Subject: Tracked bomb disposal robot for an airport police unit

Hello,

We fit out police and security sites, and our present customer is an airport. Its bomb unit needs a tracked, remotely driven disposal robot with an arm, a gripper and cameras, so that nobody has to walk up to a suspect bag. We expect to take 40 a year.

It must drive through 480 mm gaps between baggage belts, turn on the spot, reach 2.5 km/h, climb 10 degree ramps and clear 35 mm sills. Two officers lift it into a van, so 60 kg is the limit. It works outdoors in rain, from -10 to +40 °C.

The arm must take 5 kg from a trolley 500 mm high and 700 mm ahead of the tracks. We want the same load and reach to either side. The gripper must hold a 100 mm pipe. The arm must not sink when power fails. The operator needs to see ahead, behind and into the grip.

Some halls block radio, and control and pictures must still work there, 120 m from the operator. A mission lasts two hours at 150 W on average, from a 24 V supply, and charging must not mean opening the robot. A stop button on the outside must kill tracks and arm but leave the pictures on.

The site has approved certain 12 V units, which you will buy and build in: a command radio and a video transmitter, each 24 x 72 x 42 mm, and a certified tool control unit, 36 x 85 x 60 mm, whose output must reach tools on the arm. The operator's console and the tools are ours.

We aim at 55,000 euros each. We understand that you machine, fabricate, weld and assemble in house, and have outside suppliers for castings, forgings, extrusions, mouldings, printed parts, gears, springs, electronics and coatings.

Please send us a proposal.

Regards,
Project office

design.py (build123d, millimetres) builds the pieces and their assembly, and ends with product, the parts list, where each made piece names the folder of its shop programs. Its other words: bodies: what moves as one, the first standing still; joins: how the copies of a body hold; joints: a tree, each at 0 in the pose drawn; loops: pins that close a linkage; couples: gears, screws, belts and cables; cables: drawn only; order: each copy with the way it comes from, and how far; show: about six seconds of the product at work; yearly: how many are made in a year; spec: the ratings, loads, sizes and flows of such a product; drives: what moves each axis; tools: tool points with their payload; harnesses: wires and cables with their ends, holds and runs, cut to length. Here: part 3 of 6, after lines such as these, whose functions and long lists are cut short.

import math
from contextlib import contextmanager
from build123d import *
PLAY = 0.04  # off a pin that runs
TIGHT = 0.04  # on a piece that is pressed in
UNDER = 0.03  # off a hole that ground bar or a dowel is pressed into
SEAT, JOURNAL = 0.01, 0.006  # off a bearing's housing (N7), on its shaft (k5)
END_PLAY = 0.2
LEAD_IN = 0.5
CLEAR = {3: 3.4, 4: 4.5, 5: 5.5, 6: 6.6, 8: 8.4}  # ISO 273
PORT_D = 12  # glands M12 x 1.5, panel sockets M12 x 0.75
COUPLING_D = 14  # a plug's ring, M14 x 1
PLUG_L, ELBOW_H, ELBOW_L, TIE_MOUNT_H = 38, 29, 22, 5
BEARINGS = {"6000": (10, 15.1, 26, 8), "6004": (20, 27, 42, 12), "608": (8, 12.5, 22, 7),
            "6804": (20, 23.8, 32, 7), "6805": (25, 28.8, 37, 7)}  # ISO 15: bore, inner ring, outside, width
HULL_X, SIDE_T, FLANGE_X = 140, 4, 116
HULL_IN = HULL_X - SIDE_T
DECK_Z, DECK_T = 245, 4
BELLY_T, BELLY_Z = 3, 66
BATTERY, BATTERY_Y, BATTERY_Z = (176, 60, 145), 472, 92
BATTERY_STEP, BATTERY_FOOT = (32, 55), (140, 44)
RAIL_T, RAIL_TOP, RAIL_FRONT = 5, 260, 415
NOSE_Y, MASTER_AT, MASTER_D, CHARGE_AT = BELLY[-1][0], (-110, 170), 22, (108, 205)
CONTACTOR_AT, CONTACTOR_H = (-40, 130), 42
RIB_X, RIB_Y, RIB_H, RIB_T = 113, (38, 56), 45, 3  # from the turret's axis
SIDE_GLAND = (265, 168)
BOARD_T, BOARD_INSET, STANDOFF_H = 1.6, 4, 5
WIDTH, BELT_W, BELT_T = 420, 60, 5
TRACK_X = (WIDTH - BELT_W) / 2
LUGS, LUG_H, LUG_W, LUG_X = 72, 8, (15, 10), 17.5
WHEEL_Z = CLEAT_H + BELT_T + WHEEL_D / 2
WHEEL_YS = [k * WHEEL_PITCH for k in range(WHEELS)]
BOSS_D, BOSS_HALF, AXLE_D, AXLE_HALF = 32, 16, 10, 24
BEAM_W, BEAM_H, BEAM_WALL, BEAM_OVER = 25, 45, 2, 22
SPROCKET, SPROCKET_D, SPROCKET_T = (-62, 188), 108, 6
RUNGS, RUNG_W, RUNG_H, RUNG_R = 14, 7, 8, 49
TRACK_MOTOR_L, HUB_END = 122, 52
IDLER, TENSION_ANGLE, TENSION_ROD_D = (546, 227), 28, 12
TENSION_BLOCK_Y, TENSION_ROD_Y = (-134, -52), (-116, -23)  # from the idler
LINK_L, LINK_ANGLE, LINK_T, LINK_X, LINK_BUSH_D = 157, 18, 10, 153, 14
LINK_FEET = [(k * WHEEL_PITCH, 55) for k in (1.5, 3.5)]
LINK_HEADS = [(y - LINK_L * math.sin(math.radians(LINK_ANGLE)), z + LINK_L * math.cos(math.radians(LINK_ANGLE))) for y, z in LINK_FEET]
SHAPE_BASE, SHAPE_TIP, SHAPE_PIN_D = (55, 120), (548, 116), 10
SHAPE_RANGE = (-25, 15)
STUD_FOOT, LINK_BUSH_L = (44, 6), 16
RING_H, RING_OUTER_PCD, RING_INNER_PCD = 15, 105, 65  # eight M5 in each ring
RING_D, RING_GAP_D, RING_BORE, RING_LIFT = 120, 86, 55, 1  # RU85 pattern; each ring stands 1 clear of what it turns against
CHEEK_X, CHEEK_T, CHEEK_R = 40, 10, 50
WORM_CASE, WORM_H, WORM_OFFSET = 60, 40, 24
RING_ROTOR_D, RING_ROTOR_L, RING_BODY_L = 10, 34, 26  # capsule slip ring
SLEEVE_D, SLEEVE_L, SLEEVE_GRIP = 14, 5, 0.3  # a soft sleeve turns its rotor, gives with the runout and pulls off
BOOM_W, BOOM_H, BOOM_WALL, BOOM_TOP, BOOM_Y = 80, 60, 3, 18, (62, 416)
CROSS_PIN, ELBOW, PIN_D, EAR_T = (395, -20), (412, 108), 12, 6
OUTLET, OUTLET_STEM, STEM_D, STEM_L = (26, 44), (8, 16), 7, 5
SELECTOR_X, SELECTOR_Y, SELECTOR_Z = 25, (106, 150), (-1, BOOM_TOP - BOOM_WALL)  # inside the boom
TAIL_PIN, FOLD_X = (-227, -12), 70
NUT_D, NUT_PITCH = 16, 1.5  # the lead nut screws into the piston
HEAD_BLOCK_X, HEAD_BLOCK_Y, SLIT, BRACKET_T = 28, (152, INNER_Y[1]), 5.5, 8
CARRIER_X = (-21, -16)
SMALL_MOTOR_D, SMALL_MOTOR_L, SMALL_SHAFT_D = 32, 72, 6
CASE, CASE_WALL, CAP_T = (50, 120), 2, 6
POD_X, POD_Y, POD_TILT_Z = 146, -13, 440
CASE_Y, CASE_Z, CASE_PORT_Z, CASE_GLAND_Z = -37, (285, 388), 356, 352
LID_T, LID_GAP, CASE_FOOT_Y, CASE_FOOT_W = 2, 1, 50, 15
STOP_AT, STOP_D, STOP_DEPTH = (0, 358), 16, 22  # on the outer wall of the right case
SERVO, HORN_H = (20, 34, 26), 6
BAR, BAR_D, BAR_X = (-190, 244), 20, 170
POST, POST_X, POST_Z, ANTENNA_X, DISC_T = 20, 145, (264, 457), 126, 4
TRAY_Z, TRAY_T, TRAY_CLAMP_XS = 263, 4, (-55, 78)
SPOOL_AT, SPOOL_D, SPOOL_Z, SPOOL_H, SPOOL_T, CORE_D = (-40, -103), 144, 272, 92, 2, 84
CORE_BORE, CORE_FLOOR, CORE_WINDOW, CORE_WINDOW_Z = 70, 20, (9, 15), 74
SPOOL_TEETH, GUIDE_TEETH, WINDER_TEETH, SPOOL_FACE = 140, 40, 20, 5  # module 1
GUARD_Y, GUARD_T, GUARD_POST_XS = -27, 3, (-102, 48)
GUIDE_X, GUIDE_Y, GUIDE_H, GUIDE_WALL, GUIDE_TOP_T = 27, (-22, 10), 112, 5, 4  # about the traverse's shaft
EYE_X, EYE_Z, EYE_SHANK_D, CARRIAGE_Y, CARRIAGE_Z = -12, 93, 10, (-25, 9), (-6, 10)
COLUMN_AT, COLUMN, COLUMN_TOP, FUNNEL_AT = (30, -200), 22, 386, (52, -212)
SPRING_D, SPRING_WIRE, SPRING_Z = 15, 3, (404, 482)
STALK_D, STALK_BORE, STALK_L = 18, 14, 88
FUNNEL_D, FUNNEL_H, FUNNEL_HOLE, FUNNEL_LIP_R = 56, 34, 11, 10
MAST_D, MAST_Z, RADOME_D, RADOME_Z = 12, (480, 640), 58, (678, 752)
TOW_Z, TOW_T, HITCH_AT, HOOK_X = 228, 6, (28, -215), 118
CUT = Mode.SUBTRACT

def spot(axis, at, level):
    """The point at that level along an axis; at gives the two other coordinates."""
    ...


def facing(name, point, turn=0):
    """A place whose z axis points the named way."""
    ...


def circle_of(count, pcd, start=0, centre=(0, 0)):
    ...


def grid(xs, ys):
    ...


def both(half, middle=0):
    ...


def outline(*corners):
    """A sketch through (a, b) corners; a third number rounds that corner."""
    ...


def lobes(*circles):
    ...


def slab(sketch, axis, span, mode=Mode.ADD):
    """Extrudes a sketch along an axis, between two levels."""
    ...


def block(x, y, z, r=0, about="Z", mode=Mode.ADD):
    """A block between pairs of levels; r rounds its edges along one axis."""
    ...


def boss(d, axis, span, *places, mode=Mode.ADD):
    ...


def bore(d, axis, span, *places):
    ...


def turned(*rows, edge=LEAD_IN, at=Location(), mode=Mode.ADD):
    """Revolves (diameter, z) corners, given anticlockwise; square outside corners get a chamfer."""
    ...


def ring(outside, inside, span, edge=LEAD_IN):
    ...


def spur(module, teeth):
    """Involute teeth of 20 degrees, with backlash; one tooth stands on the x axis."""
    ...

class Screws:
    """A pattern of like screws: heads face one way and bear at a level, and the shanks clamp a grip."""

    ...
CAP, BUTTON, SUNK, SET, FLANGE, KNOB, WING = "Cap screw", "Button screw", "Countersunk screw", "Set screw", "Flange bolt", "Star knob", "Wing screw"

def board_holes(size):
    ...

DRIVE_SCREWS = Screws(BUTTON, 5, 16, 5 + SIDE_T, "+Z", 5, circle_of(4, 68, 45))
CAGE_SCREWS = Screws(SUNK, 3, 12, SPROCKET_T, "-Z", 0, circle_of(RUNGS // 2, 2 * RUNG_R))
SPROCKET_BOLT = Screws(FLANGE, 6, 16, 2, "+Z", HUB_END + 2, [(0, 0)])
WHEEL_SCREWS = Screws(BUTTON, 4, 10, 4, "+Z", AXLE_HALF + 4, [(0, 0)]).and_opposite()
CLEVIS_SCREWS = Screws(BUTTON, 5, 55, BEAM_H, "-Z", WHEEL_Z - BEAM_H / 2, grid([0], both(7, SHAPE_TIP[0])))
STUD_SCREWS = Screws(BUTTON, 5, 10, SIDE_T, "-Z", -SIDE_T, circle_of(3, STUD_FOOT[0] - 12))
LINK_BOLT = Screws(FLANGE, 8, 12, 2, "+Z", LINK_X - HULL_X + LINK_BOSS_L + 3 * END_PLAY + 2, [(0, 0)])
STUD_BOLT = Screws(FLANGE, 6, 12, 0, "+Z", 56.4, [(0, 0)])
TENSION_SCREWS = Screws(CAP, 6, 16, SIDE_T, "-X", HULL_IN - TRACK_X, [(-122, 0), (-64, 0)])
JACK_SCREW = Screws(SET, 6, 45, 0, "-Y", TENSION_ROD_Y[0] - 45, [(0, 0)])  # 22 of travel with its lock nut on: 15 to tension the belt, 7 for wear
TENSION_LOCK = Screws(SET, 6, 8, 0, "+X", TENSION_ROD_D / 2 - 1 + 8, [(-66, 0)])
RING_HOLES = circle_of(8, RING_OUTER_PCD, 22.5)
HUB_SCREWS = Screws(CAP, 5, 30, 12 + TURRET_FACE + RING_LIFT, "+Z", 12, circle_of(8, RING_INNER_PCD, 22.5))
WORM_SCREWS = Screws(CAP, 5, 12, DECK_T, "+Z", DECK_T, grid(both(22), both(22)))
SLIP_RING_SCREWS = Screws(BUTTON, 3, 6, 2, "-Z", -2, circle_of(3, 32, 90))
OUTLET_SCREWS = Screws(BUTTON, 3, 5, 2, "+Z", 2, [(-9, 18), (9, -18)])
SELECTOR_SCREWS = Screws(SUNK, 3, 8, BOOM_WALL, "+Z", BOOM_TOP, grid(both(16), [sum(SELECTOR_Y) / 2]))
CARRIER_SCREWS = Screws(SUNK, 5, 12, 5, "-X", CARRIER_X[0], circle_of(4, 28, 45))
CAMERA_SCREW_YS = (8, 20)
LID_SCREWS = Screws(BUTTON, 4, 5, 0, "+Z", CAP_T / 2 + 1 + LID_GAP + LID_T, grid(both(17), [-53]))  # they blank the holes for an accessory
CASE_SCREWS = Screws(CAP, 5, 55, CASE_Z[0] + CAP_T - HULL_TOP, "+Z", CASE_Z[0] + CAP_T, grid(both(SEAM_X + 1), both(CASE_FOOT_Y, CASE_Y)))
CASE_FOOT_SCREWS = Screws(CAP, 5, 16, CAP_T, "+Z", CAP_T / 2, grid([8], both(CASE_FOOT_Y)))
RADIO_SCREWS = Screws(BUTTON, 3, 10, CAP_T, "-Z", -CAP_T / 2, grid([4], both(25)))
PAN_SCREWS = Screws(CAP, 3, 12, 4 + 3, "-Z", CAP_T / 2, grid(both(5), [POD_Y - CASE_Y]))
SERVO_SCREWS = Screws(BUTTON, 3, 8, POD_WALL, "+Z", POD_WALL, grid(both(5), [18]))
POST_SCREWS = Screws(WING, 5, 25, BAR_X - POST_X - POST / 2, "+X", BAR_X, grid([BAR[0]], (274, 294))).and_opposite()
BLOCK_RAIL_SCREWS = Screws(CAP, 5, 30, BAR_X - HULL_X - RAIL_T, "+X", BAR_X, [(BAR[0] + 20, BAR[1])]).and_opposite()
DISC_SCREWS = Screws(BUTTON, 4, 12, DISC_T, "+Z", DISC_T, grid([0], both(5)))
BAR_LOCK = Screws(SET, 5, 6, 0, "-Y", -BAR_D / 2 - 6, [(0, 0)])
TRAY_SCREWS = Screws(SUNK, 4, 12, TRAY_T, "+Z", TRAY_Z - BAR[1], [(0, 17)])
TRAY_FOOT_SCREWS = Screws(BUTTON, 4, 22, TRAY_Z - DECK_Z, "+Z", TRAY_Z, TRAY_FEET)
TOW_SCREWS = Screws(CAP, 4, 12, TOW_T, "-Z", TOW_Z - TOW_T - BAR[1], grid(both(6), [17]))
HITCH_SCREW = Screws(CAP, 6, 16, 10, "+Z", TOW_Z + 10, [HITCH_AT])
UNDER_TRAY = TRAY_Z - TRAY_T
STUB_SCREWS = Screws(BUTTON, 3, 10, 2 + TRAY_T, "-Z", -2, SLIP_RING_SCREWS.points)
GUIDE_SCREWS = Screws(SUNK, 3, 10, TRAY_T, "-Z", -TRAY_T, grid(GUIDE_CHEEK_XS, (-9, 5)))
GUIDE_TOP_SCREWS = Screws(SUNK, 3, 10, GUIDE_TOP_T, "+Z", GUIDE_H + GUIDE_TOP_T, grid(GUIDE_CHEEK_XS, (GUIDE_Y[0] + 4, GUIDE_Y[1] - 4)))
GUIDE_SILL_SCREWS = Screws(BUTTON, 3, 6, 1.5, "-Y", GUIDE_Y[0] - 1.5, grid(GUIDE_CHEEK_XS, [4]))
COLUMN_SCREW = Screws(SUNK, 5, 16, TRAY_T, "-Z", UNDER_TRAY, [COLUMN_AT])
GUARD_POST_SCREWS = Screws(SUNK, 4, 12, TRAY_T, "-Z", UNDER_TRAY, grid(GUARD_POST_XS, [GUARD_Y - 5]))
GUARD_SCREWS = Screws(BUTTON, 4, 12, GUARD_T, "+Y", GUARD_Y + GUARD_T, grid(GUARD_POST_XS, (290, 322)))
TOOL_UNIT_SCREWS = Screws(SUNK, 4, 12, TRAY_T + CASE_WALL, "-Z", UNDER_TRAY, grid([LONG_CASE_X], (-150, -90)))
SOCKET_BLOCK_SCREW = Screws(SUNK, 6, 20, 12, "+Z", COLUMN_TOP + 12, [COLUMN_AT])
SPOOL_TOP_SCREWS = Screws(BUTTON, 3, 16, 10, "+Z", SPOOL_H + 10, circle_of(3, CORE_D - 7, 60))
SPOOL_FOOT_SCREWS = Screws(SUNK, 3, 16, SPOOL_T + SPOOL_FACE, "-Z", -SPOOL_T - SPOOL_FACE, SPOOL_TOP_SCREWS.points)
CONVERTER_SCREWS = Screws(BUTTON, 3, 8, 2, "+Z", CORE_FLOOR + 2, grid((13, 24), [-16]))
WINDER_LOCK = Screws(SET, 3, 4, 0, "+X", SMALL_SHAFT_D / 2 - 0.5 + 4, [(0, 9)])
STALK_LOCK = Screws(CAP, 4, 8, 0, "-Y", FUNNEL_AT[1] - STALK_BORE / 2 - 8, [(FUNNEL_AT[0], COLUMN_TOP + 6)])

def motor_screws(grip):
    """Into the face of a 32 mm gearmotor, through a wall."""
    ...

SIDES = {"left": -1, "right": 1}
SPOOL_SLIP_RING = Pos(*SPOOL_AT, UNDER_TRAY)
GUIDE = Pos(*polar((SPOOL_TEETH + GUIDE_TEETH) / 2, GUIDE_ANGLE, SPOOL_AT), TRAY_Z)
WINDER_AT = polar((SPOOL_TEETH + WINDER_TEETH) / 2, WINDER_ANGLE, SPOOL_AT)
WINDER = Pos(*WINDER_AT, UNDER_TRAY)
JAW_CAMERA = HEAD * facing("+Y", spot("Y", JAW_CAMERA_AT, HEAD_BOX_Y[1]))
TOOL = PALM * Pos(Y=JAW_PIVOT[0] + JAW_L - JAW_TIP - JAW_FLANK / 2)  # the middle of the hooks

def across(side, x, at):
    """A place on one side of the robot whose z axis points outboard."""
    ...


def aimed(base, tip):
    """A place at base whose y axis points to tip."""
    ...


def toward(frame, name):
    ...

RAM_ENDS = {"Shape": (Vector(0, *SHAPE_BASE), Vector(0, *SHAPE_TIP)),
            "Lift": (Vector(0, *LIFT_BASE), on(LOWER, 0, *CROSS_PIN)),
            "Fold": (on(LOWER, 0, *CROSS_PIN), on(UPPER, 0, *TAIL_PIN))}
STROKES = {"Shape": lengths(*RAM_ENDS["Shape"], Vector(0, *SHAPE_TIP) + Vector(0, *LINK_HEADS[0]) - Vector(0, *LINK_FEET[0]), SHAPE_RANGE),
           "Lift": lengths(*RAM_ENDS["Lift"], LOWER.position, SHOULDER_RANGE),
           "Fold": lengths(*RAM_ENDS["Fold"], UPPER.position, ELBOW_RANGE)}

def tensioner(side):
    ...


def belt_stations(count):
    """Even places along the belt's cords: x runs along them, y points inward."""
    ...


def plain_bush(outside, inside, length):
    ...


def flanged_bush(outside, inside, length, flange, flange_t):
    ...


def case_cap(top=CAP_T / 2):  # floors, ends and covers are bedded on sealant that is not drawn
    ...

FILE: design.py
def make_case_lid():
    """Its brim overhangs the case, on a gasket, and sheds the rain."""
    brim = CAP_T / 2 + 1 + LID_GAP
    with BuildPart() as lid:
        case_cap(brim)
        block(*[both(size / 2 + 1) for size in CASE], (brim, brim + LID_T), 3)
        block(both(12), both(52), (-CAP_T / 2, PAN_SCREWS.level), 7, mode=CUT)
        PAN_SCREWS.clear()
        LID_SCREWS.tap()
    return lid.part


def make_lid_gasket():
    thick = (-LID_GAP - 0.5, 0)
    with BuildPart() as gasket:
        block(*[both(size / 2 + 1) for size in CASE], thick, 3)
        block(*[both(size / 2 - CASE_WALL) for size in CASE], thick, 1.5, mode=CUT)
    return gasket.part


def make_case_back():
    with BuildPart() as cap:
        case_cap()
    return cap.part


def make_case_front():
    with BuildPart() as cap:
        case_cap()
        bore(PORT_D, "Z", both(CAP_T), (0, 10))
    return cap.part


def make_case_foot():
    """Two stand under each side case; they spread out over the side rail to carry its outer half too."""
    top, inner, outer = CASE_Z[0], POD_X - CASE[0] / 2 + 3, POD_X + 15
    with BuildPart() as foot:
        slab(outline((FLANGE_X, DECK_Z), (HULL_X - 1, DECK_Z), (HULL_X - 1, RAIL_TOP + 4, 5), (outer, top - 14, 3), (outer, top), (inner, top),
                     (inner, top - 6, 8), (FLANGE_X, DECK_Z + 14, 3)), "Y", both(CASE_FOOT_W / 2))
        CASE_SCREWS.clear(Pos(Y=-CASE_Y - CASE_FOOT_Y))
        CASE_FOOT_SCREWS.tap(Pos(POD_X, -CASE_FOOT_Y, top + CAP_T / 2))
    return foot.part


def make_crossbar():
    with BuildPart() as bar:
        ring(BAR_D, BAR_D - 6, both(BAR_X), edge=0)
    return bar.part


def make_tube_plug():
    with BuildPart() as plug:
        turned((0, -10), (BAR_D - 6 + 0.1, -10), (BAR_D - 6 + 0.1, 0), (BAR_D, 0), (BAR_D, 2), (0, 2))
    return plug.part


def make_right_post_block():
    y, z = BAR
    with BuildPart() as post_block:
        slab(outline((y - 16, z - 16, 5), (y + 28, z - 16, 5), (y + 28, z + 14, 5), (y + 14, 306, 12), (y - 16, 306, 12)), "X", (HULL_X + RAIL_T, BAR_X))
        block((HULL_X, POST_X + POST / 2), both(40, y), (POST_Z[0], 310), mode=CUT)
        bore(BAR_D + 0.1, "X", (0, BAR_X), BAR)
        POST_SCREWS.clear()
        BLOCK_RAIL_SCREWS.clear()
        bore(BAR_LOCK.d, "Y", (y - 16, y), (BAR_X - 13, z))
    return post_block.part


def make_left_post_block():
    return mirror(make_right_post_block(), Plane.YZ)


def make_antenna_post():
    with BuildPart() as post:
        block(both(POST / 2), both(POST / 2), (POST_Z[0] - POST_Z[1], 0))
        POST_SCREWS.tap(Pos(-POST_X, -BAR[0], -POST_Z[1]))
        DISC_SCREWS.tap()
    return post.part


def make_antenna_disc():
    with BuildPart() as disc:
        boss(46, "Z", (0, DISC_T), (-9, 0))
        bore(PORT_D, "Z", (0, DISC_T), (ANTENNA_X - POST_X, 0))
        DISC_SCREWS.clear()
    return disc.part


def make_mast_collar():
    floor, core = MAST_Z[0] - POST_Z[1] - DISC_T, PORT_D - 0.8
    with BuildPart() as collar:
        turned((core, 0), (17, 0), (17, 26), (20, 26), (20, 33), (MAST_D + 0.1, 33), (MAST_D + 0.1, floor), (core, floor), edge=0.3)
        bore(PORT_D, "Z", (0, 11))
    return collar.part


def make_mast_tube():
    with BuildPart() as tube:
        ring(MAST_D, MAST_D - 5, (0, MAST_Z[1] - MAST_Z[0]), edge=0)
    return tube.part


def make_mast_sleeve():
    top = RADOME_Z[0] - 6 - MAST_Z[1]
    with BuildPart() as sleeve:
        turned((MAST_D + 0.1, -18), (15, -18), (15, -2), (18, 2), (18, top), (14 + TIGHT, top), (14 + TIGHT, top + 6), (8, top + 6), (8, 0), (MAST_D + 0.1, 0))
    return sleeve.part


def make_radome_dish():
    with BuildPart() as dish:
        turned((14, -6), (RADOME_D + 8, -6), (RADOME_D + 8, 5), (RADOME_D + 0.1, 5), (RADOME_D + 0.1, 0), (14, 0))
    return dish.part


def make_radome():
    high = RADOME_Z[1] - RADOME_Z[0]
    with BuildPart() as radome:
        boss(RADOME_D, "Z", (0, high))
        fillet(radome.edges().sort_by(Axis.Z)[-1], 4)
        boss(RADOME_D + 6, "Z", (5, 7))
        bore(RADOME_D - 5, "Z", (0, high - 3))
    return radome.part


def make_tray_clamp():
    with BuildPart() as clamp:
        block(both(11), (-16, 23), (TOW_Z - BAR[1], UNDER_TRAY - BAR[1]), 3, "X")
        bore(BAR_D + 0.1, "X", both(11))
        bore(BAR_LOCK.d, "Y", (-16, 0))
        TRAY_SCREWS.tap()
        TOW_SCREWS.tap()
    return clamp.part


def make_tow_plate():
    left, right = TRAY_CLAMP_XS
    with BuildPart() as plate:
        slab(outline((left - 13, -167, 3), (left - 13, -200, 6), (-25, -204, 10), (4, -234, 10), (52, -234, 10), (right + 13, -196, 6), (right + 13, -167, 3)),
             "Z", (TOW_Z - TOW_T, TOW_Z))
        for x in TRAY_CLAMP_XS:
            TOW_SCREWS.clear(Pos(x, *BAR))
        HITCH_SCREW.tap()
    return plate.part


def make_hitch_block():
    x, y = HITCH_AT
    with BuildPart() as hitch:
        block((x - 11, x + 19), both(11, y), (TOW_Z, TOW_Z + 18), 5)
        HITCH_SCREW.clear()
        bore(11, "Z", (HITCH_SCREW.level, TOW_Z + 18), HITCH_AT)
        bore(2.4, "Y", both(11, y), (x + 11, TOW_Z + 10))  # for a trailer's spring pin
    return hitch.part


def make_tray_spacer():
    return plain_bush(12, CLEAR[4], UNDER_TRAY - DECK_Z)

def make_spool_tray():
    thick = (UNDER_TRAY, TRAY_Z)
    with BuildPart() as tray:
        slab(outline((-114, -20, 5), (-114, -178, 5), (-42, -182, 4), (-42, -212, 4), (14, -218, 4), (46, -218, 4), (56, -188, 4), (112, -188, 4), (112, -20, 5)), "Z", thick)
        bore(18, "Z", thick, SPOOL_AT)
        bore(16.5, "Z", thick, WINDER_AT)
        bore(12, "Z", thick, (GUIDE.position.X, GUIDE.position.Y))
        for screws in (TRAY_FOOT_SCREWS, COLUMN_SCREW, GUARD_POST_SCREWS, TOOL_UNIT_SCREWS):
            screws.clear()
        TRAY_SCREWS.clear(Pos(TRAY_CLAMP_XS[0], *BAR))
        STUB_SCREWS.clear(SPOOL_SLIP_RING)
        GUIDE_SCREWS.clear(GUIDE)
        motor_screws(TRAY_T).clear(WINDER)
    return tray.part


def make_spool_stub():
    seat = SPOOL_Z - TRAY_Z
    with BuildPart() as stub:
        turned((12, -TRAY_T), (18 - PLAY, -TRAY_T), (18 - PLAY, 0), (42, 0), (42, 5), (23.5, 5), (23.5, seat),
               (20 + JOURNAL, seat), (20 + JOURNAL, seat + 14), (12, seat + 14))
        bore(STUB_SCREWS.d, "Z", (0, 5), *STUB_SCREWS.points)
    return stub.part


def make_spool_core():
    """The fibre's inner end leaves by a long window, on a tangent."""
    with BuildPart() as core:
        turned((32 - 0.1, 0), (CORE_D, 0), (CORE_D, SPOOL_H), (CORE_BORE, SPOOL_H), (CORE_BORE, CORE_FLOOR), (SLEEVE_D, CORE_FLOOR),
               (SLEEVE_D, 15), (28, 15), (28, 14), (32 - 0.1, 14))
        block((CORE_D / 2 - CORE_WINDOW[1], CORE_D), both(CORE_D), both(CORE_WINDOW[0] / 2, CORE_WINDOW_Z), mode=CUT)
        CONVERTER_SCREWS.tap()
        SPOOL_TOP_SCREWS.tap()
        SPOOL_FOOT_SCREWS.tap()
    return core.part


def spool_gear(teeth, hole):
    slab(spur(1, teeth), "Z", (0, SPOOL_FACE))
    bore(hole, "Z", (0, SPOOL_FACE))


def make_spool_gear():
    with BuildPart() as gear:
        spool_gear(SPOOL_TEETH, 46)
        SPOOL_FOOT_SCREWS.clear(Pos(Z=-SPOOL_FOOT_SCREWS.level))
    return gear.part


def make_guide_gear():
    with BuildPart() as gear:
        spool_gear(GUIDE_TEETH, 10 - UNDER)
    return gear.part


def make_winder_pinion():
    with BuildPart() as pinion:
        ring(14, SMALL_SHAFT_D, (SPOOL_FACE, 13), edge=0)
        spool_gear(WINDER_TEETH, SMALL_SHAFT_D)
        bore(WINDER_LOCK.d, "X", (0, 7), *WINDER_LOCK.points)
    return pinion.part


def make_spool_flange():
    with BuildPart() as flange:
        ring(SPOOL_D, 36, (-SPOOL_T, 0), edge=0)
        SPOOL_FOOT_SCREWS.clear()
    return flange.part


def make_spool_cap():
    low, high = SPOOL_H + SPOOL_T, SPOOL_TOP_SCREWS.level
    with BuildPart() as cap:
        turned((0, low), (92, low), (92, high - 3), (86, high - 3), (84, high), (66, high), (58, high + 3), (0, high + 3))
        SPOOL_TOP_SCREWS.clear()
    return cap.part


def make_spool_guard():
    with BuildPart() as guard:
        slab(outline((-110, TRAY_Z + 2, 2), (57, TRAY_Z + 2, 2), (57, 366, 3), (-72, 374, 30), (-110, 358, 3)), "Y", (GUARD_Y, GUARD_Y + GUARD_T))
        GUARD_SCREWS.clear()
    return guard.part


def make_guard_post():
    with BuildPart() as post:
        block(both(5, GUARD_POST_XS[0]), (GUARD_Y - 10, GUARD_Y), (TRAY_Z, 330))
        GUARD_POST_SCREWS.tap()
        GUARD_SCREWS.tap()
    return post.part


def make_guide_cheek():
    with BuildPart() as cheek_plate:
        block((GUIDE_X - GUIDE_WALL, GUIDE_X), GUIDE_Y, (0, GUIDE_H))
        for screws in (GUIDE_SCREWS, GUIDE_TOP_SCREWS, GUIDE_SILL_SCREWS):
            screws.tap()
    return cheek_plate.part


def make_guide_top():
    thick = (GUIDE_H, GUIDE_H + GUIDE_TOP_T)
    with BuildPart() as top:
        block(both(GUIDE_X + 1.5), GUIDE_Y, thick, 2)
        bore(12, "Z", thick)
        GUIDE_TOP_SCREWS.clear()
    return top.part


def make_guide_sill():  # guards the traverse's gear
    with BuildPart() as sill:
        half = [(GUIDE_X + 1.5, 0, 0), (GUIDE_X + 1.5, 8, 1), (GUIDE_X - GUIDE_WALL, 8, 0), (GUIDE_X - GUIDE_WALL, 6, 0)]
        slab(outline(*half, *[(-x, z, r) for x, z, r in half[::-1]]), "Y", (GUIDE_SILL_SCREWS.level, GUIDE_Y[0]))
        GUIDE_SILL_SCREWS.clear()
    return sill.part


def make_traverse_bush():
    return flanged_bush(12, 8, GUIDE_TOP_T, 15, 1.8)


def make_funnel_column():
    x, y = COLUMN_AT
    with BuildPart() as column:
        block(both(COLUMN / 2, x), both(COLUMN / 2, y), (TRAY_Z, COLUMN_TOP))
        COLUMN_SCREW.tap()
        SOCKET_BLOCK_SCREW.tap()
    return column.part


def make_funnel_socket():
    thick = (COLUMN_TOP, SOCKET_BLOCK_SCREW.level)
    with BuildPart() as socket:
        slab(lobes((*COLUMN_AT, 17), (*FUNNEL_AT, 13)), "Z", thick)
        bore(STALK_BORE + UNDER, "Z", thick, FUNNEL_AT)
        bore(STALK_LOCK.d, "Y", (STALK_LOCK.level, FUNNEL_AT[1]), *STALK_LOCK.points)
        SOCKET_BLOCK_SCREW.clear()
    return socket.part


def make_spring_stud():
    """The fibre runs up through both studs, the spring and the stalk."""
    inside, plug, eye = SPRING_D - 2 * SPRING_WIRE + 0.1, STALK_BORE, EYE_SHANK_D + 0.1
    with BuildPart() as stud:
        turned((eye, -18), (plug, -18), (plug, -6), (STALK_D, -6), (STALK_D, 0), (inside, 0), (inside, 12), (5.5, 12), (5.5, -14), (eye, -14))
    return stud.part


def make_funnel_spring():  # close-wound, so that it stands upright under the winder's 3 N; drawn as its envelope
    with BuildPart() as spring:
        ring(SPRING_D, SPRING_D - 2 * SPRING_WIRE, (0, SPRING_Z[1] - SPRING_Z[0]), edge=0)
    return spring.part


def make_funnel_stalk():
    with BuildPart() as stalk:
        ring(STALK_D, STALK_BORE - UNDER, (0, STALK_L), edge=0)
    return stalk.part


def make_funnel():
    """A trumpet: the fibre leaves over its round lip, to any side."""
    hole, plug, rim = FUNNEL_HOLE / 2, STALK_BORE / 2 + 0.05, FUNNEL_D / 2
    with BuildPart() as funnel:
        revolve(Plane.XZ * outline((hole, -8), (plug - LEAD_IN, -8), (plug, LEAD_IN - 8), (plug, 0), (STALK_D / 2, 0), (rim, FUNNEL_H - 4), (rim, FUNNEL_H, 3),
                                   (rim - 11, FUNNEL_H, FUNNEL_LIP_R), (hole, 4)), Axis.Z)
    return funnel.part


# ======================================================================== bought parts
def key_socket(d, top, depth):
    slab(outline(*circle_of(6, d / math.cos(math.pi / 6))), "Z", (top - depth, top), CUT)


def make_screw(head, d, length):
    shank = [(0, -length), (d, -length)]  # thread and chamfered end
    with BuildPart() as screw:
        if head == CAP:  # ISO 4762
            across_head = {2.5: 4.5, 3: 5.5, 4: 7, 5: 8.5, 6: 10, 8: 13}[d]
            turned(*shank, (d, 0), (across_head, 0), (across_head, 0.9 * d), (0.9 * across_head, d), (0, d), edge=0)
            key_socket({2.5: 2, 3: 2.5, 4: 3, 5: 4, 6: 5, 8: 6}[d], d, 0.55 * d)
        elif head == BUTTON:  # ISO 7380
            turned(*shank, (d, 0), (1.9 * d, 0), (1.9 * d, 0.08 * d), (1.72 * d, 0.22 * d), (0.85 * d, 0.55 * d), (0, 0.55 * d), edge=0)
            key_socket({3: 2, 4: 2.5, 5: 3}[d], 0.55 * d, 0.33 * d)
        elif head == SUNK:  # ISO 10642
            turned(*shank, (d, -0.62 * d), (2.24 * d, 0), (0, 0), edge=0)
            key_socket({3: 2, 4: 2.5, 5: 3, 6: 4}[d], 0, 0.44 * d)
        elif head == SET:  # ISO 4026
            turned(*shank, (d, 0), (0, 0), edge=0)
            key_socket(d / 2, 0, d / 2)
        elif head == FLANGE:  # DIN 6921
            flange, flats = {6: (14.2, 10), 8: (18, 13)}[d]
            turned(*shank, (d, 0), (flange, 0), (flange, 1), (flats, 2), (0, 2), edge=0)
            slab(outline(*circle_of(6, flats / math.cos(math.pi / 6))), "Z", (1, d))
        elif head == WING:  # DIN 316, small wings
            turned(*shank, (d, 0), (9, 0), (7, 5), (0, 5), edge=0)
            slab(outline((-4, 1), (4, 1), (12, 7, 2), (8, 13, 2), (0, 4), (-8, 13, 2), (-12, 7, 2)), "Y", both(1))
        else:  # DIN 6336 star knob
            turned(*shank, (d, 0), (10, 0), (10, 18), (22, 18), (22, 25), (0, 25), edge=0)
            bore(7, "Z", (18, 25), *circle_of(6, 24))
    return screw.part


def make_tapping_screw():
    with BuildPart() as screw:
        turned((0, -9.5), (0.6, -9.5), (2.9, -7.2), (2.9, 0), (5.5, 0), (5.5, 1.4), (3.6, 2.4), (0, 2.4), edge=0)
    return screw.part


def make_shoulder_screw(length):  # ISO 7379, 10 mm with M8
    with BuildPart() as screw:
        turned((0, -length - 13), (8, -length - 13), (8, -length), (10 - PLAY, -length), (10 - PLAY, 0), (16, 0), (16, 7), (0, 7))
        key_socket(5, 7, 4)
    return screw.part


def make_lock_nut(d):
    corners, hexagon, high = {5: (9.2, 4.7, 6.2), 8: (15, 6.8, 9.2)}[d]
    with BuildPart() as nut:
        slab(outline(*circle_of(6, corners)), "Z", (0, hexagon))
        boss(1.5 * d, "Z", (hexagon, high))
        bore(d, "Z", (0, high))
    return nut.part


def make_panel_nut(d, corners, thick):
    with BuildPart() as nut:
        slab(outline(*circle_of(6, corners)), "Z", (0, thick))
        bore(d, "Z", (0, thick))
    return nut.part


def make_dowel(d, length):
    with BuildPart() as dowel:
        ring(d, 0, (0, length))
    return dowel.part


def make_grooved_pin(d, length):  # the ridges are drawn as their envelope
    with BuildPart() as pin:
        turned((0, 0), (d, 0), (d + 0.1, length / 2), (d, length / 2), (d, length), (0, length))
    return pin.part


def make_drive_key():
    with BuildPart() as key:
        block((5, 10), both(2.5), (35.6, 51.6), 2.4, "X")
    return key.part


def make_standoff():
    with BuildPart() as standoff:
        slab(outline(*circle_of(6, 5.8)), "Z", (0, STANDOFF_H))
        boss(3, "Z", (-3, 0))
        bore(3, "Z", (0.8, STANDOFF_H))
    return standoff.part


def make_inner_ring(size):
    inside, outside, _, width = BEARINGS[size]
    with BuildPart() as race:
        ring(outside, inside, (0, width), edge=0)
    return race.part


def make_outer_ring(size):
    _, inside, outside, width = BEARINGS[size]
    with BuildPart() as race:
        ring(outside, inside + 0.1, (0, width), edge=0.3)
    return race.part


def make_lip_seal():
    with BuildPart() as seal:
        ring(30, 20, (0, 5))
    return seal.part


def make_gland(cable):
    """Drawn with its seal closed on the cable."""
    with BuildPart() as gland:
        turned((cable, -8), (12, -8), (12, 5.5), (16.7, 5.5), (16.7, 16), (15.9, 17), (12, 22), (cable, 22), edge=0)
        slab(outline(*circle_of(6, 17.3)), "Z", (0, 3.5))
        bore(cable, "Z", (0, 3.5))
    return gland.part


def make_grommet(panel, inside, hole):
    with BuildPart() as grommet:
        turned((inside, -panel - 1.5), (hole + 1.5, -panel - 1.5), (hole + 1.5, -panel), (hole, -panel), (hole, 0),
               (hole + 3, 0), (hole + 3, 1.5), (inside, 1.5))
    return grommet.part


def make_tie_mount():
    """The cable lies on it along x."""
    with BuildPart() as mount:
        block(both(8), both(8), (0, 1.5), 2)
        block(both(4.5), both(3), (1.5, TIE_MOUNT_H))
        block(both(2.5), both(3), (1.5, 3.5), mode=CUT)
    return mount.part


def make_edge_clip():
    """A tie mount that is pushed onto a sheet's edge; the cable crosses the edge along x."""
    with BuildPart() as clip:
        block(both(4.5), both(3), (-9, TIE_MOUNT_H))
        block(both(RIB_T / 2), both(3), (-9, 0), mode=CUT)
        block(both(2.5), both(3), (1.5, 3.5), mode=CUT)
    return clip.part


def make_panel_socket():  # its flange screws are drawn with it
    with BuildPart() as socket:
        turned((0, -5), (PORT_D, -5), (PORT_D, 0), (COUPLING_D, 0), (COUPLING_D, 12), (0, 12))
        block(both(10), both(10), (0, 2), 2.5)
        for x, y in grid(both(7.5), both(7.5)):
            turned((0, 2), (3.8, 2), (2.8, 2.9), (0, 2.9), edge=0, at=Pos(x, y))
            block(both(2, x), both(0.25, y), (2.4, 3), mode=CUT)
    return socket.part


def plug_ring():
    turned((COUPLING_D, 3), (19, 3), (19, 8), (18, 8), (18, 11), (19, 11), (19, 16), (15, 16), (15, 22), (0, 22), (0, 12), (COUPLING_D, 12))


def make_straight_plug():
    with BuildPart() as plug:
        plug_ring()
        turned((0, 22), (16, 22), (16, 28), (12, 29), (9, PLUG_L), (0, PLUG_L))
    return plug.part


def make_elbow_plug():
    with BuildPart() as plug:
        plug_ring()
        ring(14, 0, (21, ELBOW_H + 8), edge=2)
        turned((0, 0), (12, 0), (12, 14), (9, ELBOW_L), (0, ELBOW_L), at=facing("+X", (0, 0, ELBOW_H)))
    return plug.part


def make_socket_cap():
    with BuildPart() as cap:
        turned((COUPLING_D, 3), (19, 3), (19, 14), (0, 14), (0, 12), (COUPLING_D, 12))
    return cap.part


def make_track_motor():
    with BuildPart() as motor:
        turned((0, -TRACK_MOTOR_L), (60, -TRACK_MOTOR_L), (60, -108), (68, -108), (68, -66), (62, -66), (62, 0), (42 - PLAY, 0), (42 - PLAY, 6), (28, 6), (28, 0),
               (12.1, 0), (12.1, -20), (0, -20))
        block(both(32), both(32), (-9, 0), 8)
        bore(12.1, "Z", (-9, 0))
        bore(DRIVE_SCREWS.d, "Z", (-9, 0), *DRIVE_SCREWS.points)
    return motor.part


def make_keyed_output(length):
    with BuildPart() as shaft:
        ring(12 - PLAY, 0, (-19.9, length))
        block((3.5, 7.5), both(2 - PLAY), (length - 16, length - 2))
    return shaft.part


def worm_gearmotor(output, stage_d, stage_z):
    """The round stage is the turret drive's position sensor, or the tilt drive's strain wave gear."""
    with BuildPart() as motor:
        block(both(WORM_CASE / 2), both(WORM_CASE / 2), (-WORM_H, 0), 6)
        boss(stage_d, "Z", stage_z)
        turned((0, -24), (26, -24), (26, 30), (34, 30), (34, 108), (28, 112), (0, 112), at=facing("-X", (0, -WORM_OFFSET, -WORM_H / 2 - 2)))
        bore(output + 0.1, "Z", (-20, 0))
        for span in ((-11, 0), (-WORM_H, 11 - WORM_H)):
            bore(WORM_SCREWS.d, "Z", span, *WORM_SCREWS.points)
    return motor.part


def make_turret_motor():
    return worm_gearmotor(12, 34, (-WORM_H - 16, -WORM_H))


def make_tilt_motor():
    return worm_gearmotor(40, 70, (-21, 0))


def make_tilt_output():
    top = HEAD_BLOCK_X - WORM_H - CARRIER_X[1]
    with BuildPart() as flange:
        ring(40, 0, (-19.9, top))
        bore(CARRIER_SCREWS.d, "Z", (top - 10, top), *CARRIER_SCREWS.points)
    return flange.part


def make_small_gearmotor(sensor=10):
    d, end = SMALL_MOTOR_D, 10 - SMALL_MOTOR_L
    with BuildPart() as motor:
        turned((0, end), (d - 2, end), (d - 2, -28), (d, -28), (d, 0), (16, 0), (16, 2), (6.1, 2), (6.1, -10), (0, -10))
        if sensor:
            ring(d - 4, 0, (end - sensor, end))
        bore(3, "Z", (-8, 0), *motor_screws(4).points)
    return motor.part


def make_flat_output(length):
    with BuildPart() as shaft:
        ring(SMALL_SHAFT_D - PLAY / 2, 0, (-9.9, length))
        block((SMALL_SHAFT_D / 2 - 0.5, 4), both(3), (4, length), mode=CUT)
    return shaft.part


def make_jaw_screw():
    with BuildPart() as shaft:
        turned((0, -9.9), (SMALL_SHAFT_D, -9.9), (SMALL_SHAFT_D, 3), (8, 3), (8, 58), (0, 58))
    return shaft.part


def make_lead_screw():
    with BuildPart() as screw:
        turned((0, -38), (8, -38), (8, -10), (8 + JOURNAL, -9.5), (8 + JOURNAL, 20), (10, 20), (10, 222), (0, 222))
        block((3.5, 5), both(4), (-20, -11), mode=CUT)
    return screw.part


def make_lead_nut():
    with BuildPart() as nut:
        ring(NUT_D, 10.1, (-16, 4))
    return nut.part


# barrel, its length, rod, pin, width at the pin, motor, its offset and length
ACTUATORS = {"Shape": (26, 325, 15, SHAPE_PIN_D, 32, 32, 44, 132),
             "Lift": (36, 272, 22, PIN_D, 2 * (CHEEK_X - CHEEK_T - END_PLAY), 36, 39, 100),
             "Fold": (30, 226, 18, PIN_D, 2 * (FOLD_X - BOOM_W / 2 - EAR_T - END_PLAY), 36, 46, 88)}


def make_actuator(kind):
    barrel, length, rod, pin, width, motor, offset, motor_l = ACTUATORS[kind]
    with BuildPart() as case:
        block(both(motor / 2), (-18, 22), (-motor / 2, offset + motor / 2), 9, "Y")
        fillet(case.edges().group_by(Axis.Y)[0], 3)
        turned((0, 22), (barrel, 22), (barrel, length - 14), (barrel - 2, length - 14), (barrel - 2, length - 11), (barrel, length - 11), (barrel, length),
               (rod + 0.1, length), (rod + 0.1, 24), (0, 24), at=facing("+Y", (0, 0, 0)))
        turned((0, 22), (motor - 2, 22), (motor - 2, motor_l - 20), (motor, motor_l - 20), (motor, motor_l - 6), (motor - 6, motor_l - 3), (12, motor_l - 3),
               (12, motor_l), (0, motor_l), at=facing("+Y", (0, 0, offset)))
        boss(motor - 1, "Y", (motor_l - 44, motor_l - 28), (0, offset))  # band over the brushes
        boss(pin + 10, "X", both(width / 2))
        bore(pin, "X", both(width / 2))
    return case.part


def make_actuator_rod(kind):
    """About its eye."""
    _, _, rod, pin, *_ = ACTUATORS[kind]
    with BuildPart() as ram:
        boss(rod, "Y", (24 - STROKES[kind][0], -14))
        slab(outline((-16, -6), (0, -6), (0, 6), (-16, 6)), "X", both(4))
        boss(pin + 10, "X", both(7))
        bore(pin + 0.06, "X", both(7))
    return ram.part


def make_slip_ring():
    with BuildPart() as stator:
        turned((0, -RING_BODY_L), (22, -RING_BODY_L), (22, -2), (39, -2), (39, 0), (RING_ROTOR_D + 0.1, 0), (RING_ROTOR_D + 0.1, -16), (0, -16))
        SLIP_RING_SCREWS.clear()
    return stator.part


def make_slip_ring_rotor():
    with BuildPart() as rotor:
        ring(RING_ROTOR_D, 0, (-15.9, RING_ROTOR_L))
    return rotor.part


def make_slewing_outer():
    with BuildPart() as race:
        ring(RING_D, RING_GAP_D + 0.1, (0, RING_H))
        bore(5, "Z", (0, RING_H), *RING_HOLES)
    return race.part


def make_slewing_inner():
    with BuildPart() as race:
        ring(RING_GAP_D, RING_BORE, (0, RING_H))
        bore(5, "Z", (0, RING_H), *HUB_SCREWS.points)
    return race.part


def make_battery():
    wide, long, high = BATTERY
    foot = [size - 0.6 for size in BATTERY_FOOT]
    with BuildPart() as pack:
        with BuildSketch(Plane.XY.offset(-3)):
            RectangleRounded(*foot, 6)
        extrude(amount=-7, taper=30)  # leads the foot into the tray
        block(*[both(size / 2) for size in foot], (-3, 0), 6)
        block(both(wide / 2), both(long / 2), (0, high), 6)
        for side in SIDES.values():  # steps with the XT90 outlet and the XT30 charging inlet
            block(both(BATTERY_STEP[0], side * wide / 2), both(long), (high - BATTERY_STEP[1], high), mode=CUT)
        for y in ((-long, -7), (7, long)):  # handle
            block(both(44), y, (high - 10, high), mode=CUT)
        block(both(44), both(long), (high - 34, high - 10), mode=CUT)
    return pack.part


def make_stop_button():
    with BuildPart() as button:
        turned((0, -STOP_DEPTH), (STOP_D, -STOP_DEPTH), (STOP_D, 0), (22, 0), (22, 6), (14, 6), (14, 12), (29, 12), (29, 17), (20, 21), (0, 21))
    return button.part


def make_master_switch():
    with BuildPart() as switch:
        turned((0, -34), (MASTER_D, -34), (MASTER_D, 0), (32, 0), (32, 8), (0, 8))
        block(both(14), both(3), (8, 20), 2)
    return switch.part


def make_contactor():
    """Hangs under the deck, with its two M5 studs down."""
    with BuildPart() as contactor:
        block(both(29), both(10), (-2, 0), 5)
        ring(38, 0, (-CONTACTOR_H, 0), edge=1)
        boss(5, "Z", (-CONTACTOR_H - 10, 0), *grid(both(10), [0]))
        bore(CLEAR[4], "Z", (-2, 0), *grid(both(24), [0]))
    return contactor.part


def make_toggle():
    with BuildPart() as switch:
        block(both(6.5), both(4), (-13, -CASE_WALL))
        block(both(5), both(0.4), (-18, -13))
        turned((0, -3), (6, -3), (6, 5), (2.7, 5), (3.3, 13.5), (0, 14.7), edge=0)
    return switch.part


def make_servo():
    wide, long, high = SERVO
    with BuildPart() as servo:
        block(both(wide / 2), (-wide / 2, long - wide / 2), (-high, 0), 2)
        bore(6.1, "Z", (-8, 0))
        bore(3, "Z", (-7, 0), *SERVO_SCREWS.points)
    return servo.part


def make_servo_horn():
    with BuildPart() as horn:
        turned((0, -7.9), (6, -7.9), (6, 0.2), (16, 0.2), (16, HORN_H), (0, HORN_H))
        bore(3, "Z", (0.2, HORN_H), *grid(both(5), [0]))
    return horn.part


def make_camera_module(side, front):
    """Stands on the case's floor; its sealed lens ends at the bezel."""
    half, floor = side / 2 - 10, CASE_WALL - side / 2
    with BuildPart() as module:
        block(both(half), (24, front - 14), (floor, half))
        block(both(8), (3, 24), (floor, floor + 8))
        boss(side - 22, "Y", (front - 14, front))
        bore(3, "Z", (floor, floor + 7), *grid([0], CAMERA_SCREW_YS))
    return module.part


def make_lamp():
    with BuildPart() as lamp:
        turned((0, -8), (PORT_D, -8), (PORT_D, 0), (26, 0), (30, 10), (26, 10), (0, 12))
    return lamp.part


def make_radio():
    with BuildPart() as radio:
        block((-8, 16), both(36), (0, 42), 2)
        bore(3, "Z", (0, 6), *RADIO_SCREWS.points)
    return radio.part


def make_tool_unit():
    with BuildPart() as unit:
        block(both(18), (-165, -80), (0, 60), 3)
        bore(4, "Z", (0, 8), *[(0, y) for _, y in TOOL_UNIT_SCREWS.points])
    return unit.part


def make_outlet_selector():
    with BuildPart() as selector:
        block(both(SELECTOR_X), SELECTOR_Y, SELECTOR_Z, 2)
        bore(SELECTOR_SCREWS.d, "Z", (SELECTOR_Z[1] - 7, SELECTOR_Z[1]), *SELECTOR_SCREWS.points)
    return selector.part


def make_jaw_camera():
    """Its ball is aimed between the jaws."""
    ball = Vector(0, 0, 11)
    with BuildPart() as camera:
        turned((0, -8), (PORT_D, -8), (PORT_D, 0), (24, 0), (24, 9), (0, 9))
        with Locations(ball):
            Sphere(10)
        turned((0, 0), (12, 0), (12, 15), (9, 15), (8, 14), (0, 14), at=Plane(ball, z_dir=(JAW_CAMERA.inverse() * TOOL).position - ball).location)
    return camera.part


def make_traverse_shaft():
    with BuildPart() as shaft:
        turned((0, -TRAY_T), (8 - PLAY, -TRAY_T), (8 - PLAY, 2), (10, 2), (10, GUIDE_H - 2), (8 - PLAY, GUIDE_H - 2),
               (8 - PLAY, GUIDE_H + GUIDE_TOP_T + 1), (0, GUIDE_H + GUIDE_TOP_T + 1), edge=0.3)
    return shaft.part


def make_traverse():
    """About the height of its eye. It runs on a plain shaft, and turns back at each end."""
    with BuildPart() as carriage:
        block(both(GUIDE_X - GUIDE_WALL - END_PLAY), CARRIAGE_Y, CARRIAGE_Z, 2)
        bore(10.1, "Z", CARRIAGE_Z)
        bore(EYE_SHANK_D + 0.1, "Y", CARRIAGE_Y, (EYE_X, 0))
        for x in range(5, 18, 3):  # notches of the pitch scale
            block(both(0.5, x), both(1, CARRIAGE_Y[0]), (-4, 2), mode=CUT)
    return carriage.part


def make_eyelet(shank):
    """A trumpet of 8 mm radius on a plain shank."""
    with BuildPart() as eyelet:
        revolve(Plane.XZ * outline((1.5, -shank, 3), (EYE_SHANK_D / 2, -shank), (EYE_SHANK_D / 2, 0), (10, 0), (10, 7.5), (1.5, 7.5, 8)), Axis.Z)
    return eyelet.part


def make_fibre_converter():
    with BuildPart() as converter:
        block((8, 32), (-12, 0), (0, 36), 1)
        block((9, 28), (-20, -6), (0, 2), 3)
        CONVERTER_SCREWS.clear(Pos(Z=-CORE_FLOOR))
    return converter.part


def make_outlet():
    with BuildPart() as outlet:
        block(both(OUTLET[0] / 2), both(OUTLET[1] / 2), (0, 2), 2)
        turned((0, 2), (8, 2), (8, 10), (6, 12), (0, 12), at=Pos(6, -7))  # black terminal
        boss(4, "Z", (2, 8), (-5, -10))
        boss(12, "Z", (2, 9), (2, 8))
        boss(STEM_D, "Z", (-STEM_L, 0), OUTLET_STEM)  # insulates its leads
        OUTLET_SCREWS.clear()
    return outlet.part


def make_terminal_knob():
    with BuildPart() as knob:
        turned((4, 0), (9, 0), (9, 8), (7, 10), (0, 10), (0, 7), (4, 7))
    return knob.part


def make_dust_cap():
    with BuildPart() as cap:
        turned((12, 0), (16, 0), (16, 10), (6, 11), (6, 14), (0, 14), (0, 8), (12, 8))
    return cap.part


def make_cap_holder():
    with BuildPart() as holder:
        turned((0, -3), (4, -3), (4, 0), (12, 0), (12, 9), (0, 9))
    return holder.part


def make_winding(core, outside, length, turns):
    """A wound pack, with its top layer of turns."""
    step = length / turns
    layer = [(outside - step / 6 * (k % 2 == 0), k * step / 2) for k in range(2 * turns + 1)]
    with BuildPart() as pack:
        turned((core, 0), *layer, (core, length), edge=0)
    return pack.part


def make_coax_elbow():
    with BuildPart() as elbow:
        turned((0, -20), (11, -20), (11, -4), (PORT_D, -4), (PORT_D, DISC_T + 9), (0, DISC_T + 9))
        slab(outline(*circle_of(6, 18, 30)), "Z", (-5, 0))
        boss(8, "Y", (0, 16), (0, -14))
    return elbow.part


def make_whip():
    with BuildPart() as whip:
        turned((PORT_D, 0), (17, 0), (17, 5), (15, 5), (15, 18), (10, 20), (10, 44), (7.5, 48), (6.5, 216), (8.5, 217), (8.5, 229), (0, 229), (0, 11), (PORT_D, 11))
    return whip.part


def make_video_antenna():
    with BuildPart() as antenna:
        turned((0, 0), (44, 0), (44, 2), (10, 2), (10, 30), (36, 36), (36, 56), (0, 56))
    return antenna.part


def make_snap_hook():
    """Hangs by its eye, whose axis is x."""
    with BuildPart() as hook:
        with Locations(Rot(Y=90)):
            Torus(BAR_D / 2 + 4, 2.5)
        boss(10, "Z", (-28, -14))
        slab(lobes((0, -32, 7), (0, -58, 12)), "Y", both(3))
        slab(lobes((0, -38, 2.5), (0, -58, 7)), "Y", both(3), CUT)
    return hook.part


def make_hitch_clip():
    """Its straight leg lies along y; the wavy one presses on the block's side."""
    with BuildPart() as clip:
        with BuildLine() as wire:
            FilletPolyline((0, 16), (0, -28), (12, -28), (12, -16), (8.9, -6), (8.9, 6), (14, 15), radius=5)
        with BuildSketch(Plane(wire.line @ 0, z_dir=wire.line % 0)):
            Circle(1)
        sweep()
    return clip.part


# ======================================================================== order of assembly
PLACES, BODIES, JOINS, ORDER, SCREW_KINDS = {}, {"hull": []}, [], [], {}
JOINTS, LOOPS, COUPLES, DRIVES, BENCH = [], [], [], [], [ORDER]
HERE = Location()


def copy_of(piece, body, where):
    PLACES.setdefault(piece, []).append(where)
    name = f"{piece}-{len(PLACES[piece])}"
    BODIES.setdefault(body, []).append(name)
    return name


def put(names, direction=None, travel=120, **words):
    moves = {"from": direction, "travel": travel} if direction and BENCH[-1] else {}
    BENCH[-1].append({"put": list(names), **moves, **words})


def join(name, kind, *others):
    JOINS.extend([name, other, kind] for other in others)


def fit(piece, body, where=HERE, side="+Z", travel=120, **joins):
    """Puts one copy on, from a side of its own frame; joins are given as press=[copies]."""
    name = copy_of(piece, body, where)
    put([name], toward(where, side), travel)
    for kind, others in joins.items():
        join(name, kind, *others)
    return name


def fit_unit(fixed, moving, side="-Z", travel=120, **words):
    """Puts on a bought unit; each half is (piece, body, place)."""
    names = [copy_of(*fixed), copy_of(*moving)]
    put(names, None if "path" in words else toward(fixed[2], side), travel, **words)
    return names


def screw(screws, body, frame=HERE, travel=0):
    SCREW_KINDS[screws.name] = screws
    by_way = {}
    for place in screws.places:
        out = tuple(round(v, 6) + 0.0 for v in toward(frame * place, "+Z"))
        by_way.setdefault(out, []).append(copy_of(screws.name, body, frame * place))
    for out, names in by_way.items():
        put(names, out, travel or screws.length + 2)
    return [name for names in by_way.values() for name in names]


@contextmanager
def bench(name, side, frame=HERE, travel=200, **words):
    """What is fitted inside is built aside, and then put on as one."""
    BENCH.append([])
    yield
    steps = BENCH.pop()
    first = not BENCH[-1]
    BENCH[-1].append({"group": name, "steps": steps})
    put(["@" + name], None if first or words else toward(frame, side), travel, **words)


def bearing(size, where, side, housing, outer_body, inner_body):
    outer, inner = fit_unit((f"Bearing {size} outer", outer_body, where), (f"Bearing {size} inner", inner_body, where), side, 50)
    join(outer, "press", housing)
    return inner


def joint(name, base, moves, frame, axis, span=None, kind="hinge", **words):
    JOINTS.append({"name": name, "type": kind, "on": base, "moves": moves, "at": frame.position, "axis": toward(frame, axis),
                   **({"range": list(span)} if span else {}), **words})


def drive(name, unit, rated, peak, speed, **words):
    DRIVES.append({"joint": name, "by": unit, "rated": rated, "peak": peak, "speed": speed, **words})


def actuator(kind, name, x, base, moves, side):
    """A self-locking screw actuator, pinned between two bodies."""
    foot, tip = (end + Vector(x, 0, 0) for end in RAM_ENDS[kind])
    frame, (short, drawn, long) = aimed(foot, tip), STROKES[kind]
    motor_up = frame * Rot(Y=180 if tip.Y < foot.Y else 0)
    unit = fit_unit((f"{kind} actuator", f"{name} actuator", motor_up), (f"{kind} actuator rod", f"{name} rod", frame * Pos(Y=drawn)), path=[toward(frame, side) * 150])
    joint(f"{name} swivel", base, f"{name} actuator", frame, "+X")
    joint(f"{name} stroke", f"{name} actuator", f"{name} rod", frame, "+Y", (short - drawn, long - drawn), "slide", holds_by=unit)
    LOOPS.append({"between": [f"{name} rod", moves], "at": tip, "axis": (1, 0, 0)})
    return unit


def board(piece, size, body, frame):
    put([copy_of("Standoff", body, frame * Pos(*at)) for at in board_holes(size)], toward(frame, "+Z"), 10)
    name = fit(piece, body, frame * Pos(Z=STANDOFF_H))
    screw(Screws(BUTTON, 3, 5, BOARD_T, "+Z", STANDOFF_H + BOARD_T, board_holes(size)), body, frame)
    return name


def outlet(body, frame):
    plate = fit("Tool outlet", body, frame, travel=30)
    screw(OUTLET_SCREWS, body, frame)
    fit("Terminal knob", body, frame * Pos(-5, -10, 2), travel=15)
    fit("Dust cap", body, frame * Pos(2, 8, 2), travel=15)
    return plate


DECK_GLAND_PIECES = {"right case": "Wide gland", "long case": "Wide gland", "left case": "Fine gland", "left pod": "Fine gland", "right pod": "Fine gland"}
PORTS = {}  # name: socket, plug, body and the plug's place; or gland or tie mount, None, body and its place


def socket(name, body, frame, plug="Straight plug"):
    piece = {"Straight plug": "Arm socket", "Coax plug": "Coax socket"}.get(plug, "Panel socket")
    PORTS[name] = [fit(piece, body, frame, travel=20), plug, body, frame]


def gland(name, body, frame, piece="Cable gland"):
    PORTS[name] = [fit(piece, body, frame, travel=32), None, body, frame]


def slip_ring(fixed, turning, frame, sleeve_z):
    """Puts on a slip ring, with the soft sleeve that drives its rotor."""
    _, spindle = fit_unit(("Slip ring", fixed, frame), ("Slip ring rotor", turning, frame))
    return fit("Rotor sleeve", turning, frame * Pos(Z=sleeve_z), press=[spindle])


def tie_mount(name, carrier, body, frame):
    PORTS[name] = [fit("Tie mount", body, frame, travel=15, glue=[carrier]), None, body, frame]


def seal(hatch, gasket, screws, side):
    """Bonds a gasket to a hatch; its holes keep a stop at each screw."""
    foam = fit(gasket, "hull", side=side, travel=10, glue=[hatch])
    for place in screws.places:
        fit("Hatch stop", "hull", place * Pos(Z=-screws.grip), "-Z", 10, press=[foam])


def build_tub():
    belly = fit("Belly", "hull")
    left = fit("Left hull side", "hull", side="-X", weld=[belly])  # TIG fillets
    tray = fit("Battery tray", "hull", side="+X", travel=300, weld=[left])
    fit("Right hull side", "hull", side="+X", weld=[belly, tray])
    fit("Master switch", "hull", facing("+Y", spot("Y", MASTER_AT, NOSE_Y)))
    put([copy_of("Master nut", "hull", facing("-Y", spot("Y", MASTER_AT, NOSE_Y - BELLY_T)))], path=[(0, -40, 0), (20, 0, 0), (0, 0, 120)])
    socket("charge", "hull", facing("+Y", spot("Y", CHARGE_AT, NOSE_Y)), "Socket cap")

def build_wheel(name, body, frame, **seat):
    """The hub is pressed together on the bench, and no force passes through the balls.

    The axle goes into its first bearing on a hollow anvil with a depth stop, and a sleeve on the outer ring takes both into the boss.
    A flat mandrel drives the second bearing by both rings, while the anvil backs boss and axle.
    """
    width = BEARINGS["6000"][3]
    with bench(f"{name} hub", "+Z", frame, 60):
        housing = fit("Wheel boss", body, frame, **seat)
        with bench(f"{name} axle", "+Z", frame, 60):
            first = bearing("6000", frame * Pos(Z=BOSS_HALF - width), "+Z", housing, body, name)
            axle = fit("Wheel axle", name, frame, "-Z", 30, press=[first])
        join(bearing("6000", frame * Pos(Z=-BOSS_HALF), "-Z", housing, body, name), "press", axle)
    disc, _ = (fit("Wheel disc", name, facing(out, frame.position), travel=30) for out in ("+X", "-X"))
    screw(WHEEL_SCREWS, name, frame)
    joint(name, body, name, Pos(frame.position), "-X")
    return {name: disc}


def build_track(hand, side):
    out, sprocket, beam = "+X" if side > 0 else "-X", f"{hand} sprocket", f"{hand} beam"
    lug = min((at.position - Vector(SPROCKET) for at in belt_stations(LUGS)), key=lambda v: v.X)
    axis = across(side, HULL_X, SPROCKET)
    spun = axis * Rot(Z=side * (math.degrees(math.atan2(lug.Y, lug.X)) + 180 / RUNGS))
    with bench(f"{hand} final drive", out):
        housing = fit("Drive housing", "hull", axis)
        rings = [bearing("6004", axis * Pos(Z=z), "-Z", housing, "hull", sprocket) for z in (14, 2)]
        fit("Drive shaft", sprocket, spun, "-Z", press=rings)
        fit("Lip seal", "hull", axis * Pos(Z=28), press=[housing])
        fit("Drive key", sprocket, spun, "+X", 20)
    motor = fit_unit(("Track motor", "hull", axis * Pos(Z=-SIDE_T)), ("Track motor shaft", sprocket, spun * Pos(Z=-SIDE_T)),
                     path=[(-side * 22, 0, 0), (0, 90, 0), (-side * 30, 0, 0), (0, 0, 120)])
    screw(DRIVE_SCREWS, "hull", axis)
    with bench(sprocket, out):
        inner = spun * Pos(Z=TRACK_X - BELT_W / 2 - HULL_X)
        fit("Sprocket hub", sprocket, inner)
        cage = fit("Sprocket cage", sprocket, inner)
        screw(CAGE_SCREWS, sprocket, inner)
    fit("Hub washer", sprocket, spun * Pos(Z=HUB_END), travel=30)
    screw(SPROCKET_BOLT, sprocket, spun)
    joint(f"{hand} track", "hull", sprocket, Pos(axis.position), "-X")
    drive(f"{hand} track", motor, 12.5, 25, 800, brake=True)

    with bench(f"{hand} idler", out):
        frame = tensioner(side)
        eye = fit("Idler eye", "hull", frame)
        discs = build_wheel(f"{hand} idler", "hull", across(side, TRACK_X, IDLER), glue=[eye])
        fit("Tension rod", "hull", frame * facing("-Y", (0, TENSION_ROD_Y[1], 0)), press=[eye])
        fit("Tension block", "hull", frame, "-Y")
        screw(JACK_SCREW, "hull", frame)
        fit("Jack nut", "hull", frame * facing("-Y", (0, TENSION_BLOCK_Y[0], 0)), travel=40)
        screw(TENSION_LOCK, "hull", frame)
    screw(TENSION_SCREWS, "hull", frame, 50)
    studs = [("Actuator stud", SHAPE_BASE, STUD_BOLT), *[("Link stud", head, LINK_BOLT) for head in LINK_HEADS]]
    for piece, at, _ in studs:
        fit(piece, "hull", across(side, HULL_X, at))
        screw(STUD_SCREWS, "hull", across(side, HULL_X, at), 50)
    gland(f"{hand} side", "hull", across(-side, -HULL_IN, SIDE_GLAND))

    centre = Pos(X=side * TRACK_X)
    with bench(beam, out):
        tube = fit("Wheel beam", beam, centre)
        fit("Beam packer", beam, centre, "+Y")
        for k, y in enumerate(WHEEL_YS, 1):
            discs |= build_wheel(f"{hand} wheel {k}", beam, across(side, TRACK_X, (y, WHEEL_Z)), glue=[tube])
        clevis = fit("Beam clevis", beam, centre)
        screw(CLEVIS_SCREWS, beam, centre)
        ram = actuator("Shape", f"{hand} shape", side * (TRACK_X + 0.2), "hull", beam, "+Z")
        fit("Clevis pin", beam, across(side, TRACK_X, SHAPE_TIP), press=[clevis])
        for end, head, foot in zip(("rear", "front"), LINK_HEADS, LINK_FEET):
            body = f"{hand} {end} link"
            fit("Beam insert", beam, across(side, TRACK_X, foot), press=[tube])
            with bench(body, "-X" if side > 0 else "+X"):
                link = fit("Swing link", body, Pos(side * LINK_X, *head) * Rot(X=LINK_ANGLE) * Rot(Z=0 if side > 0 else 180))
                fit("Link head bush", body, across(-side, -LINK_X, head), press=[link])
                fit("Link bush", body, across(side, TRACK_X - BEAM_W / 2 - LINK_BUSH_L + END_PLAY, foot), press=[link])
            fit("Link foot screw", beam, across(-side, LINK_BUSH_L + BEAM_W / 2 - TRACK_X, foot), travel=40)
    for head in LINK_HEADS:
        fit("Link washer", "hull", across(side, HULL_X + LINK_BOLT.level - LINK_BOLT.grip, head), travel=40)
    for _, at, bolt in studs:
        screw(bolt, "hull", across(side, HULL_X, at))
    x = side * (LINK_X + LINK_T / 2)
    joint(f"{hand} track shape", "hull", f"{hand} front link", Pos(x, *LINK_HEADS[1]), "+X", SHAPE_RANGE)
    joint(f"{hand} beam pin", f"{hand} front link", beam, Pos(x, *LINK_FEET[1]), "+X")
    joint(f"{hand} rear link", "hull", f"{hand} rear link", Pos(x, *LINK_HEADS[0]), "+X")
    LOOPS.append({"between": [f"{hand} rear link", beam], "at": (x, *LINK_FEET[0]), "axis": (1, 0, 0)})
    drive(f"{hand} track shape", ram, 130, 160, 5)  # 1 kN on the links
    with bench(f"{hand} belt", None, in_place="wound"):  # an endless belt, worked over the wheels with the jack screw backed off
        ply = fit("Belt ply", "hull", centre)
        belt = fit("Belt", "hull", centre, "-X", overmould=[ply])
    for wheel, disc in discs.items():
        COUPLES.append({"follows": wheel, "drive": f"{hand} track", "between": [disc, cage], "belt": belt})
